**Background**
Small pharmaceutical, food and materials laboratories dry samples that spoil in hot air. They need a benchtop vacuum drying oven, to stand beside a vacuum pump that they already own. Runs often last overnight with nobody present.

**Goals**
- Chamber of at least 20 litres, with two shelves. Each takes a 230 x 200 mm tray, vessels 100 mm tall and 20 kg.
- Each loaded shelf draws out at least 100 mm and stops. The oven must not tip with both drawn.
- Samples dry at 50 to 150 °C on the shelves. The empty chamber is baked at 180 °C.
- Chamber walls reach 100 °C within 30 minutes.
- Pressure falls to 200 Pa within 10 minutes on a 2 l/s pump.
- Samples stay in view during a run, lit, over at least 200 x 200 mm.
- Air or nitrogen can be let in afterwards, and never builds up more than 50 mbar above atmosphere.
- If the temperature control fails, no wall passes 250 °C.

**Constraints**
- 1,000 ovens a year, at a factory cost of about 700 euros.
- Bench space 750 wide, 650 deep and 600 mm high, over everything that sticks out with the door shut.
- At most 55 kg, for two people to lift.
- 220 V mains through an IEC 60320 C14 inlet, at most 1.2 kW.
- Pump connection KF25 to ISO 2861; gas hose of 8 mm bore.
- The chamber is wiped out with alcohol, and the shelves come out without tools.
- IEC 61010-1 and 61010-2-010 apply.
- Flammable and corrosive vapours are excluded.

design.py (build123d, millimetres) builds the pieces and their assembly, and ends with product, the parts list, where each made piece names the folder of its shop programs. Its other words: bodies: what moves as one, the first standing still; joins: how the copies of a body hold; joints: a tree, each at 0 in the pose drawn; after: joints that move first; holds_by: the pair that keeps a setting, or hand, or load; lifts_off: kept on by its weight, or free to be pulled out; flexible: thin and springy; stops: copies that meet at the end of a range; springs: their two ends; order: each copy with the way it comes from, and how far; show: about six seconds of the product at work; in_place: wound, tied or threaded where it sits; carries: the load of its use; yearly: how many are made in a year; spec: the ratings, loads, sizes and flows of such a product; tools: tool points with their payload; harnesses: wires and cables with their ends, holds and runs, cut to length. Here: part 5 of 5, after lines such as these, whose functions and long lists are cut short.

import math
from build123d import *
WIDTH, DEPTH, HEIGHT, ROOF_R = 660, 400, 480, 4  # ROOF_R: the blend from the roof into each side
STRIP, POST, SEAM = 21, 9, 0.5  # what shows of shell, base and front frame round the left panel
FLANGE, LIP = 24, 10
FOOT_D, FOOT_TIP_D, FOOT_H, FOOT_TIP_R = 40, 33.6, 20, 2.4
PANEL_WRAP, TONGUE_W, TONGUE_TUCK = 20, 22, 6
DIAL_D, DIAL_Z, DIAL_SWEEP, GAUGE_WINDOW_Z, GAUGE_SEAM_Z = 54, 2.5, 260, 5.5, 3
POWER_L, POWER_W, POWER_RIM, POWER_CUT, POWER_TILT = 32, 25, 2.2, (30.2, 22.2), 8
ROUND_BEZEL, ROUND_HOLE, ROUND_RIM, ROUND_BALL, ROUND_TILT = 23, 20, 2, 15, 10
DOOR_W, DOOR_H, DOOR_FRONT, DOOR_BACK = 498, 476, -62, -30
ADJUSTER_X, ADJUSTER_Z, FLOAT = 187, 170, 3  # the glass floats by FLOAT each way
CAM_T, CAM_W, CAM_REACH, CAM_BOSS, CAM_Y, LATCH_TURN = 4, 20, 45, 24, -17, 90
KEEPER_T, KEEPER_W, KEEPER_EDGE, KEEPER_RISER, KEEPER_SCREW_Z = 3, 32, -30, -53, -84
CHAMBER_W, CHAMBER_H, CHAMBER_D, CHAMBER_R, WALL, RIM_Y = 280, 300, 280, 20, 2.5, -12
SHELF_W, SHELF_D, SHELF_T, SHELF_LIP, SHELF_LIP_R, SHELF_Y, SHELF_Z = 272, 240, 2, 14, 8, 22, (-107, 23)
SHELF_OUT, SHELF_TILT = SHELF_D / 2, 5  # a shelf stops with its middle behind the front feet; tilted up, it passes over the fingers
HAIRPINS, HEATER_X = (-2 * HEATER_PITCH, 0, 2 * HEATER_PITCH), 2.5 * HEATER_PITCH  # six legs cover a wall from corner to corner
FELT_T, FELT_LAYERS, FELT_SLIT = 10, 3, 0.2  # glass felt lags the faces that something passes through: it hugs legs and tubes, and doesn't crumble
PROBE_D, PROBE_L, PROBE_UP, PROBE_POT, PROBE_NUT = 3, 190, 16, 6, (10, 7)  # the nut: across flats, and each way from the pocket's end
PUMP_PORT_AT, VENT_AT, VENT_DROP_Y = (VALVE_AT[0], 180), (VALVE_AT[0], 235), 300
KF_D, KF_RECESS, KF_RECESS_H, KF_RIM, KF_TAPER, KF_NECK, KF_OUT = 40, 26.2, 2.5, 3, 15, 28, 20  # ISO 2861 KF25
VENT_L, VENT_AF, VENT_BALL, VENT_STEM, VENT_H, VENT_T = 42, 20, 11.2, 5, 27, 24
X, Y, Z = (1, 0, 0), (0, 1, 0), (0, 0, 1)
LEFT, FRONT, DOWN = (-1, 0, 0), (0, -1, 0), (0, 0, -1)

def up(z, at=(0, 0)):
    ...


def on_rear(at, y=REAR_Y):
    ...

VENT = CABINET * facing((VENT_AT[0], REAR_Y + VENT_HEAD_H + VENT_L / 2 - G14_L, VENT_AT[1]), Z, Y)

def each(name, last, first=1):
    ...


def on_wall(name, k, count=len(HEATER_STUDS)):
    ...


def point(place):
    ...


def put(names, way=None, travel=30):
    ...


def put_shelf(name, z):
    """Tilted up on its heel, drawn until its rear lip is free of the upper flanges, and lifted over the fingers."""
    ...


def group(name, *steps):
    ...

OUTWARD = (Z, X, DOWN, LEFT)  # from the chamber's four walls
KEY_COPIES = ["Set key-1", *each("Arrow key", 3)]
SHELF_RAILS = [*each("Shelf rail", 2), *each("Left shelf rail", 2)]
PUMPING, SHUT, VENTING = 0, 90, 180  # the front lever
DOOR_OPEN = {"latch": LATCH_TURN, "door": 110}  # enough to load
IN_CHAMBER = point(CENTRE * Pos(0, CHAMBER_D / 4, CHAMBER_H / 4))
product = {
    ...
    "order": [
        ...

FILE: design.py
        group("chamber",
              put("Liner-1"), put("Rim ring-1", FRONT), put(SHELF_RAILS, Y, CHAMBER_D), put("Liner back-1", Y),
              put([*each("Port stub", 2), *each("Lamp port", 2), "Earth post-1"], Y),
              *[put(on_wall("Heater stud", k), way) for k, way in enumerate(OUTWARD)], put(each("Sensor pocket", 2), LEFT),
              *[put(copy, way) for copy, way in zip(("Mouth beam-1", "Mouth post-1", "Mouth beam-2", "Mouth post-2"), OUTWARD)],
              *[put(on_wall("Wall stiffener", k, 2), way) for k, way in enumerate(OUTWARD)],
              put(each("Back stiffener", 2), Y), put("@leg 1", DOWN), put("@leg 2", DOWN),
              *[put(each(name, 2), Y, 80) for name in ("Sight O-ring", "Sight glass", "Sight washer", "Lamp sleeve")],
              *[put(names, way) for k, way in enumerate(OUTWARD)
                for names in (f"Heater-{k + 1}", on_wall("Heater spacer", k), on_wall("Heater clamp", k, len(HAIRPINS)), on_wall("Heater nut", k))],
              put(each("Terminal pillar", 6), Y), put("Mouth insulation-1", Z, CHAMBER_H), put("Mouth insulation-2", DOWN, CHAMBER_H),
              *[put(layer, Y, DEPTH) for layer in each("Floor insulation", FELT_LAYERS)], put("Side insulation-1", X), put("Side insulation-2", LEFT), put("Roof insulation-1", Z),
              {"put": each("Tie wire", 2), "in_place": "tied"}, *[put(layer, Y, 80) for layer in each("Back insulation", FELT_LAYERS)],
              put("Terminal plate-1", Y), put(each("Plate washer", 2), Y), put(each("Plate screw", 2), Y),
              put("Ceramic terminal block-1", Y), put(each("Block screw", 2), Y),
              put("@lamp 1", Y, 80), put("@lamp 2", Y, 80), put("Temperature probe-1", Y, PROBE_L + 10), put(["Main elbow-1", "Small elbow-1"], Y),
              *[put([f"P-clip-{k}", f"P-clip liner-{k}"], Y) for k in range(2, 6)], put(each("P-clip screw", 5, 2), Y)),
        # the cabinet stands on trestles until the legs are screwed down from below
        {"put": each("Insulating pad", 2), "path": [[0, 0, STRIP], [0, DEPTH, 0]]}, put("@chamber", Y, HEIGHT), put(each("Leg screw", 4), DOWN),

        put(["Mains inlet-1", "Pump port-1", "Vent socket-1"], Y, 50), put(each("Panel shim", 2), FRONT, 50), put(each("Panel nut", 2), FRONT, 50),
        put(["Pump connector-1", "Vent connector-1"], FRONT), put(["Vent valve-1", "Vent handle-1"], Y), put("Hose barb-1", Y),
        put([*each("Grommet", 3), "Heat sink-1", "Terminal strip-1"], LEFT), put([*each("Sink screw", 2), *each("Strip screw", 2)], LEFT),
        put(["Relay base-1", "Solid state relay-1", "Relay terminals-1"], LEFT), put(each("Relay screw", 2), LEFT), put("Earth washer-1", Z), put("Earth nut-1", Z),
        put(["Thermal cut-out-1", "Cut-out spindle-1", "Cut-out button-1"], FRONT), {"put": ["Cut-out capillary-1"], "in_place": "threaded"}, put(each("Cut-out screw", 2), Y), put("Limit stop-1", Y),
        put(["Gauge line-1", "Suction line-1"], LEFT, DEPTH), put(["Pump line-1", "Vent line-1"], FRONT, DEPTH),

        group("display", put("Display board-1"), put(["Upper display-1", "Upper digits-1"], FRONT), put(["Lower display-1", "Lower digits-1"], FRONT),
              put(each("Status LED", 5), FRONT), put("Board socket-1", Y)),
        group("main", put("Main board-1"), put("Board header-1", FRONT)),
        group("controller", put("Controller bezel-1"), put(each("Bezel insert", 4), Y), put("Controller face-1", FRONT), put(KEY_COPIES, Y), put("@display", Y),
              put(each("Board pillar", 4), Y), put("@main", Y), put("Controller case-1", Y, 60), put(each("Case screw", 4), Y, 40)),
        group("clamp", put("Controller clamp-1"), put(each("Jack screw", 2), Y, 50), put(each("Jack nut", 2), FRONT, 50)),
        group("lever", put("Valve lever-1"), put("Lever nut-1", Y)),
        group("valve", put(["Vacuum valve-1", "Valve ball-1"]), put("Small elbow-2", DOWN), put("Main elbow-2", Z), put("Pump connector-2", Y)),
        group("fascia",
              put("Fascia-1"), put(each("Fascia nut", 6), FRONT, 10), put([*each("Gauge nut", 3), "Earth stud-3"], Y), put("Fascia cap-1", DOWN), put("Fascia cap-2", Z),
              put("Overlay-1", FRONT),
              put(["Vacuum gauge-1", "Gauge dial-1", "Gauge pointer-1", "Gauge window-1"], FRONT, 50), put(each("Gauge screw", 3), FRONT),
              put("Gauge sealing ring-1", Y), put("Gauge connector-1", Y),
              put("@valve", Y, 70), put("Valve ring-1", FRONT), put("Valve nut-1", FRONT), put("@lever", FRONT), put("Lever screw-1", DOWN),
              put(["Power switch-1", "Power rocker-1"], FRONT), put(["Lamp switch-1", "Lamp rocker-1"], FRONT),
              put("@controller", FRONT, 60), put("@clamp", Y, 60), put(each("Clamp screw", 2), Y)),
        put("@fascia", FRONT, 50), put(each("Fascia screw", 6), Y),
        put("Earth washer-2", Z), put("Earth nut-2", Z), put(each("Earth washer", 4, 3), Y, 100), put(each("Earth nut", 4, 3), Y, 100),
        put(["P-clip-1", "P-clip liner-1"], Y), put("P-clip screw-1", Y),

        put("Gasket-1", FRONT), *map(put_shelf, each("Shelf", 2), SHELF_Z),
        *[group(f"rail {k}", put(f"Door rail-{k}"), put(each("Rail nut", 2 * k, 2 * k - 1), FRONT)) for k in (1, 2)],
        group("guard", put("Guard pane-1"), put("Guard packing-1", FRONT)),  # the packing is stretched round the pane
        group("glass", put("Sealing pane-1"), put("Glass pad-1", Z), put("Glass pad-2", DOWN), put("Glass carrier-1", Z), put("Glass carrier-2", DOWN)),
        group("handle", put("Latch spindle-1"), put("Door handle-1", FRONT, 50)),  # the two leave the mould as one
        *[group(f"hinge {k}", put(f"Hinge leaf-{k}"), put(f"Hinge pin-{k}", Z), put(f"Hinge washer-{k}", Z), put(f"Hinge leaf-{k + 2}", Z)) for k in (1, 2)],
        group("door",
              put("Door pan-1"), put(each("Nut plate", 2), LEFT), put(each("Clip stud", 4), Y),
              *[{"put": [name], "path": [[s * LIP, 0, 0], [0, 40, 0]]} for name, s in (("Latch doubler-1", 1), ("@rail 1", -1), ("@rail 2", -1))],
              put("@guard", Y, 40), put(each("Guard clip", 2), Y, 40), put(each("Clip nut", 4), Y),
              put("Latch bush-1", FRONT), put("Panel nut-3", Y), put("Latch washer-1", FRONT), put("@handle", FRONT, 80),
              put("Stop pin-1", DOWN), put("Friction washer-1", Y, 40), put("Wave washer-1", Y, 40), put("Latch shim-1", Y, 40), put("Spindle clip-1", X, 20),
              put("Cam nut-1", Y), put("Latch cam-1", Y), put("Cam nut-2", Y),
              put(each("Glass stud", 4), Y), put(each("Glass spring", 4), Y, 40), put("@glass", Y, 40), put(each("Adjuster nut", 4), Y),
              put("@hinge 1", X), put("@hinge 2", X), put(each("Hinge screw", 8, 5), X)),
        put("Latch keeper-1", FRONT), put(each("Keeper screw", 2), FRONT),
        # the door is hung ajar, with its latch open
        {"put": ["@door"], "path": [[1.5 * KEEPER_W, 0, 0], [0, DOOR_FRONT, 0]]}, put(each("Hinge screw", 4), X),

        group("panel", put("Left panel-1"), put("Panel tongue-1", X)),
        {"put": ["@panel"], "path": [[0, TONGUE_TUCK + 1, 0], [-2 * PANEL_WRAP, 0, 0]]},
        put("Rear cover-1", Y), put(each("Cover washer", 9), Y), put(each("Cover screw", 9), Y),
    ],
    "show": [  # load, pump down, shut the valve and heat, then vent
        {"move": {"power": 2 * POWER_TILT, "latch": LATCH_TURN}, "seconds": 0.5},
        {"move": {"door": DOOR_OPEN["door"], "glass": FLOAT}, "seconds": 1},
        {"move": {"lower shelf": SHELF_OUT, "upper shelf": 80}, "seconds": 0.5},
        {"move": {"lower shelf": 0, "upper shelf": 0}, "seconds": 0.5},
        {"move": {"door": 0, "glass": 0}, "seconds": 0.9},
        {"move": {"latch": 0}, "seconds": 0.4},
        {"move": {"gauge": DIAL_SWEEP}, "seconds": 0.8},
        {"move": {"vacuum valve": SHUT, "power": 0, "lamp": 2 * ROUND_TILT}, "seconds": 0.4},
        {"light": True, "seconds": 0.7},
        {"move": {"vacuum valve": VENTING, "gauge": 0}, "seconds": 0.7},
    ],
    "spec": {
        "size": [676, 590, HEIGHT + FOOT_H],  # over hinges, handle and hose barb
        "grams": 50000,
        "volts": 220, "watts": 1000, "range_c": [50, 200], "mbar": 1.33, "bake_c": 200,
        "hot": {copy: 350 for copy in each("Heater", 4)},
        "vacuum": ["Liner-1", "Liner back-1"],
        "wetted": ["Liner-1", "Liner back-1", "Sealing pane-1", "Gasket-1", *each("Sight glass", 2), *each("Sight O-ring", 2), "Rim ring-1", *each("Shelf", 2), *SHELF_RAILS,
                   *each("Lamp port", 2), *each("Port stub", 2)],  # the chamber up to its ports; the lines beyond are copper and brass
        "mates": [["Pump port-1", "KF25 flange", point(on_rear(PUMP_PORT_AT) * up(KF_OUT)), Y]],
        "loads": [{"in": "Liner-1", "bar": -1}, {"joint": "latch", "newtons": 100}],
        "flows": [
            {"of": "vacuum", "bar": 1, "in": IN_CHAMBER, "out": point(on_rear(PUMP_PORT_AT) * up(KF_OUT - 2 * KF_RIM)), "open": {"vacuum valve": PUMPING}, "shut": {"vacuum valve": SHUT}, "bore": 7},
            {"of": "air", "bar": 1, "in": point(VENT * Pos(VENT_L, 0)), "out": IN_CHAMBER, "open": {"vacuum valve": VENTING, "vent": 0}, "shut": {"vacuum valve": SHUT}, "bore": 3.5},
        ],
    },
}
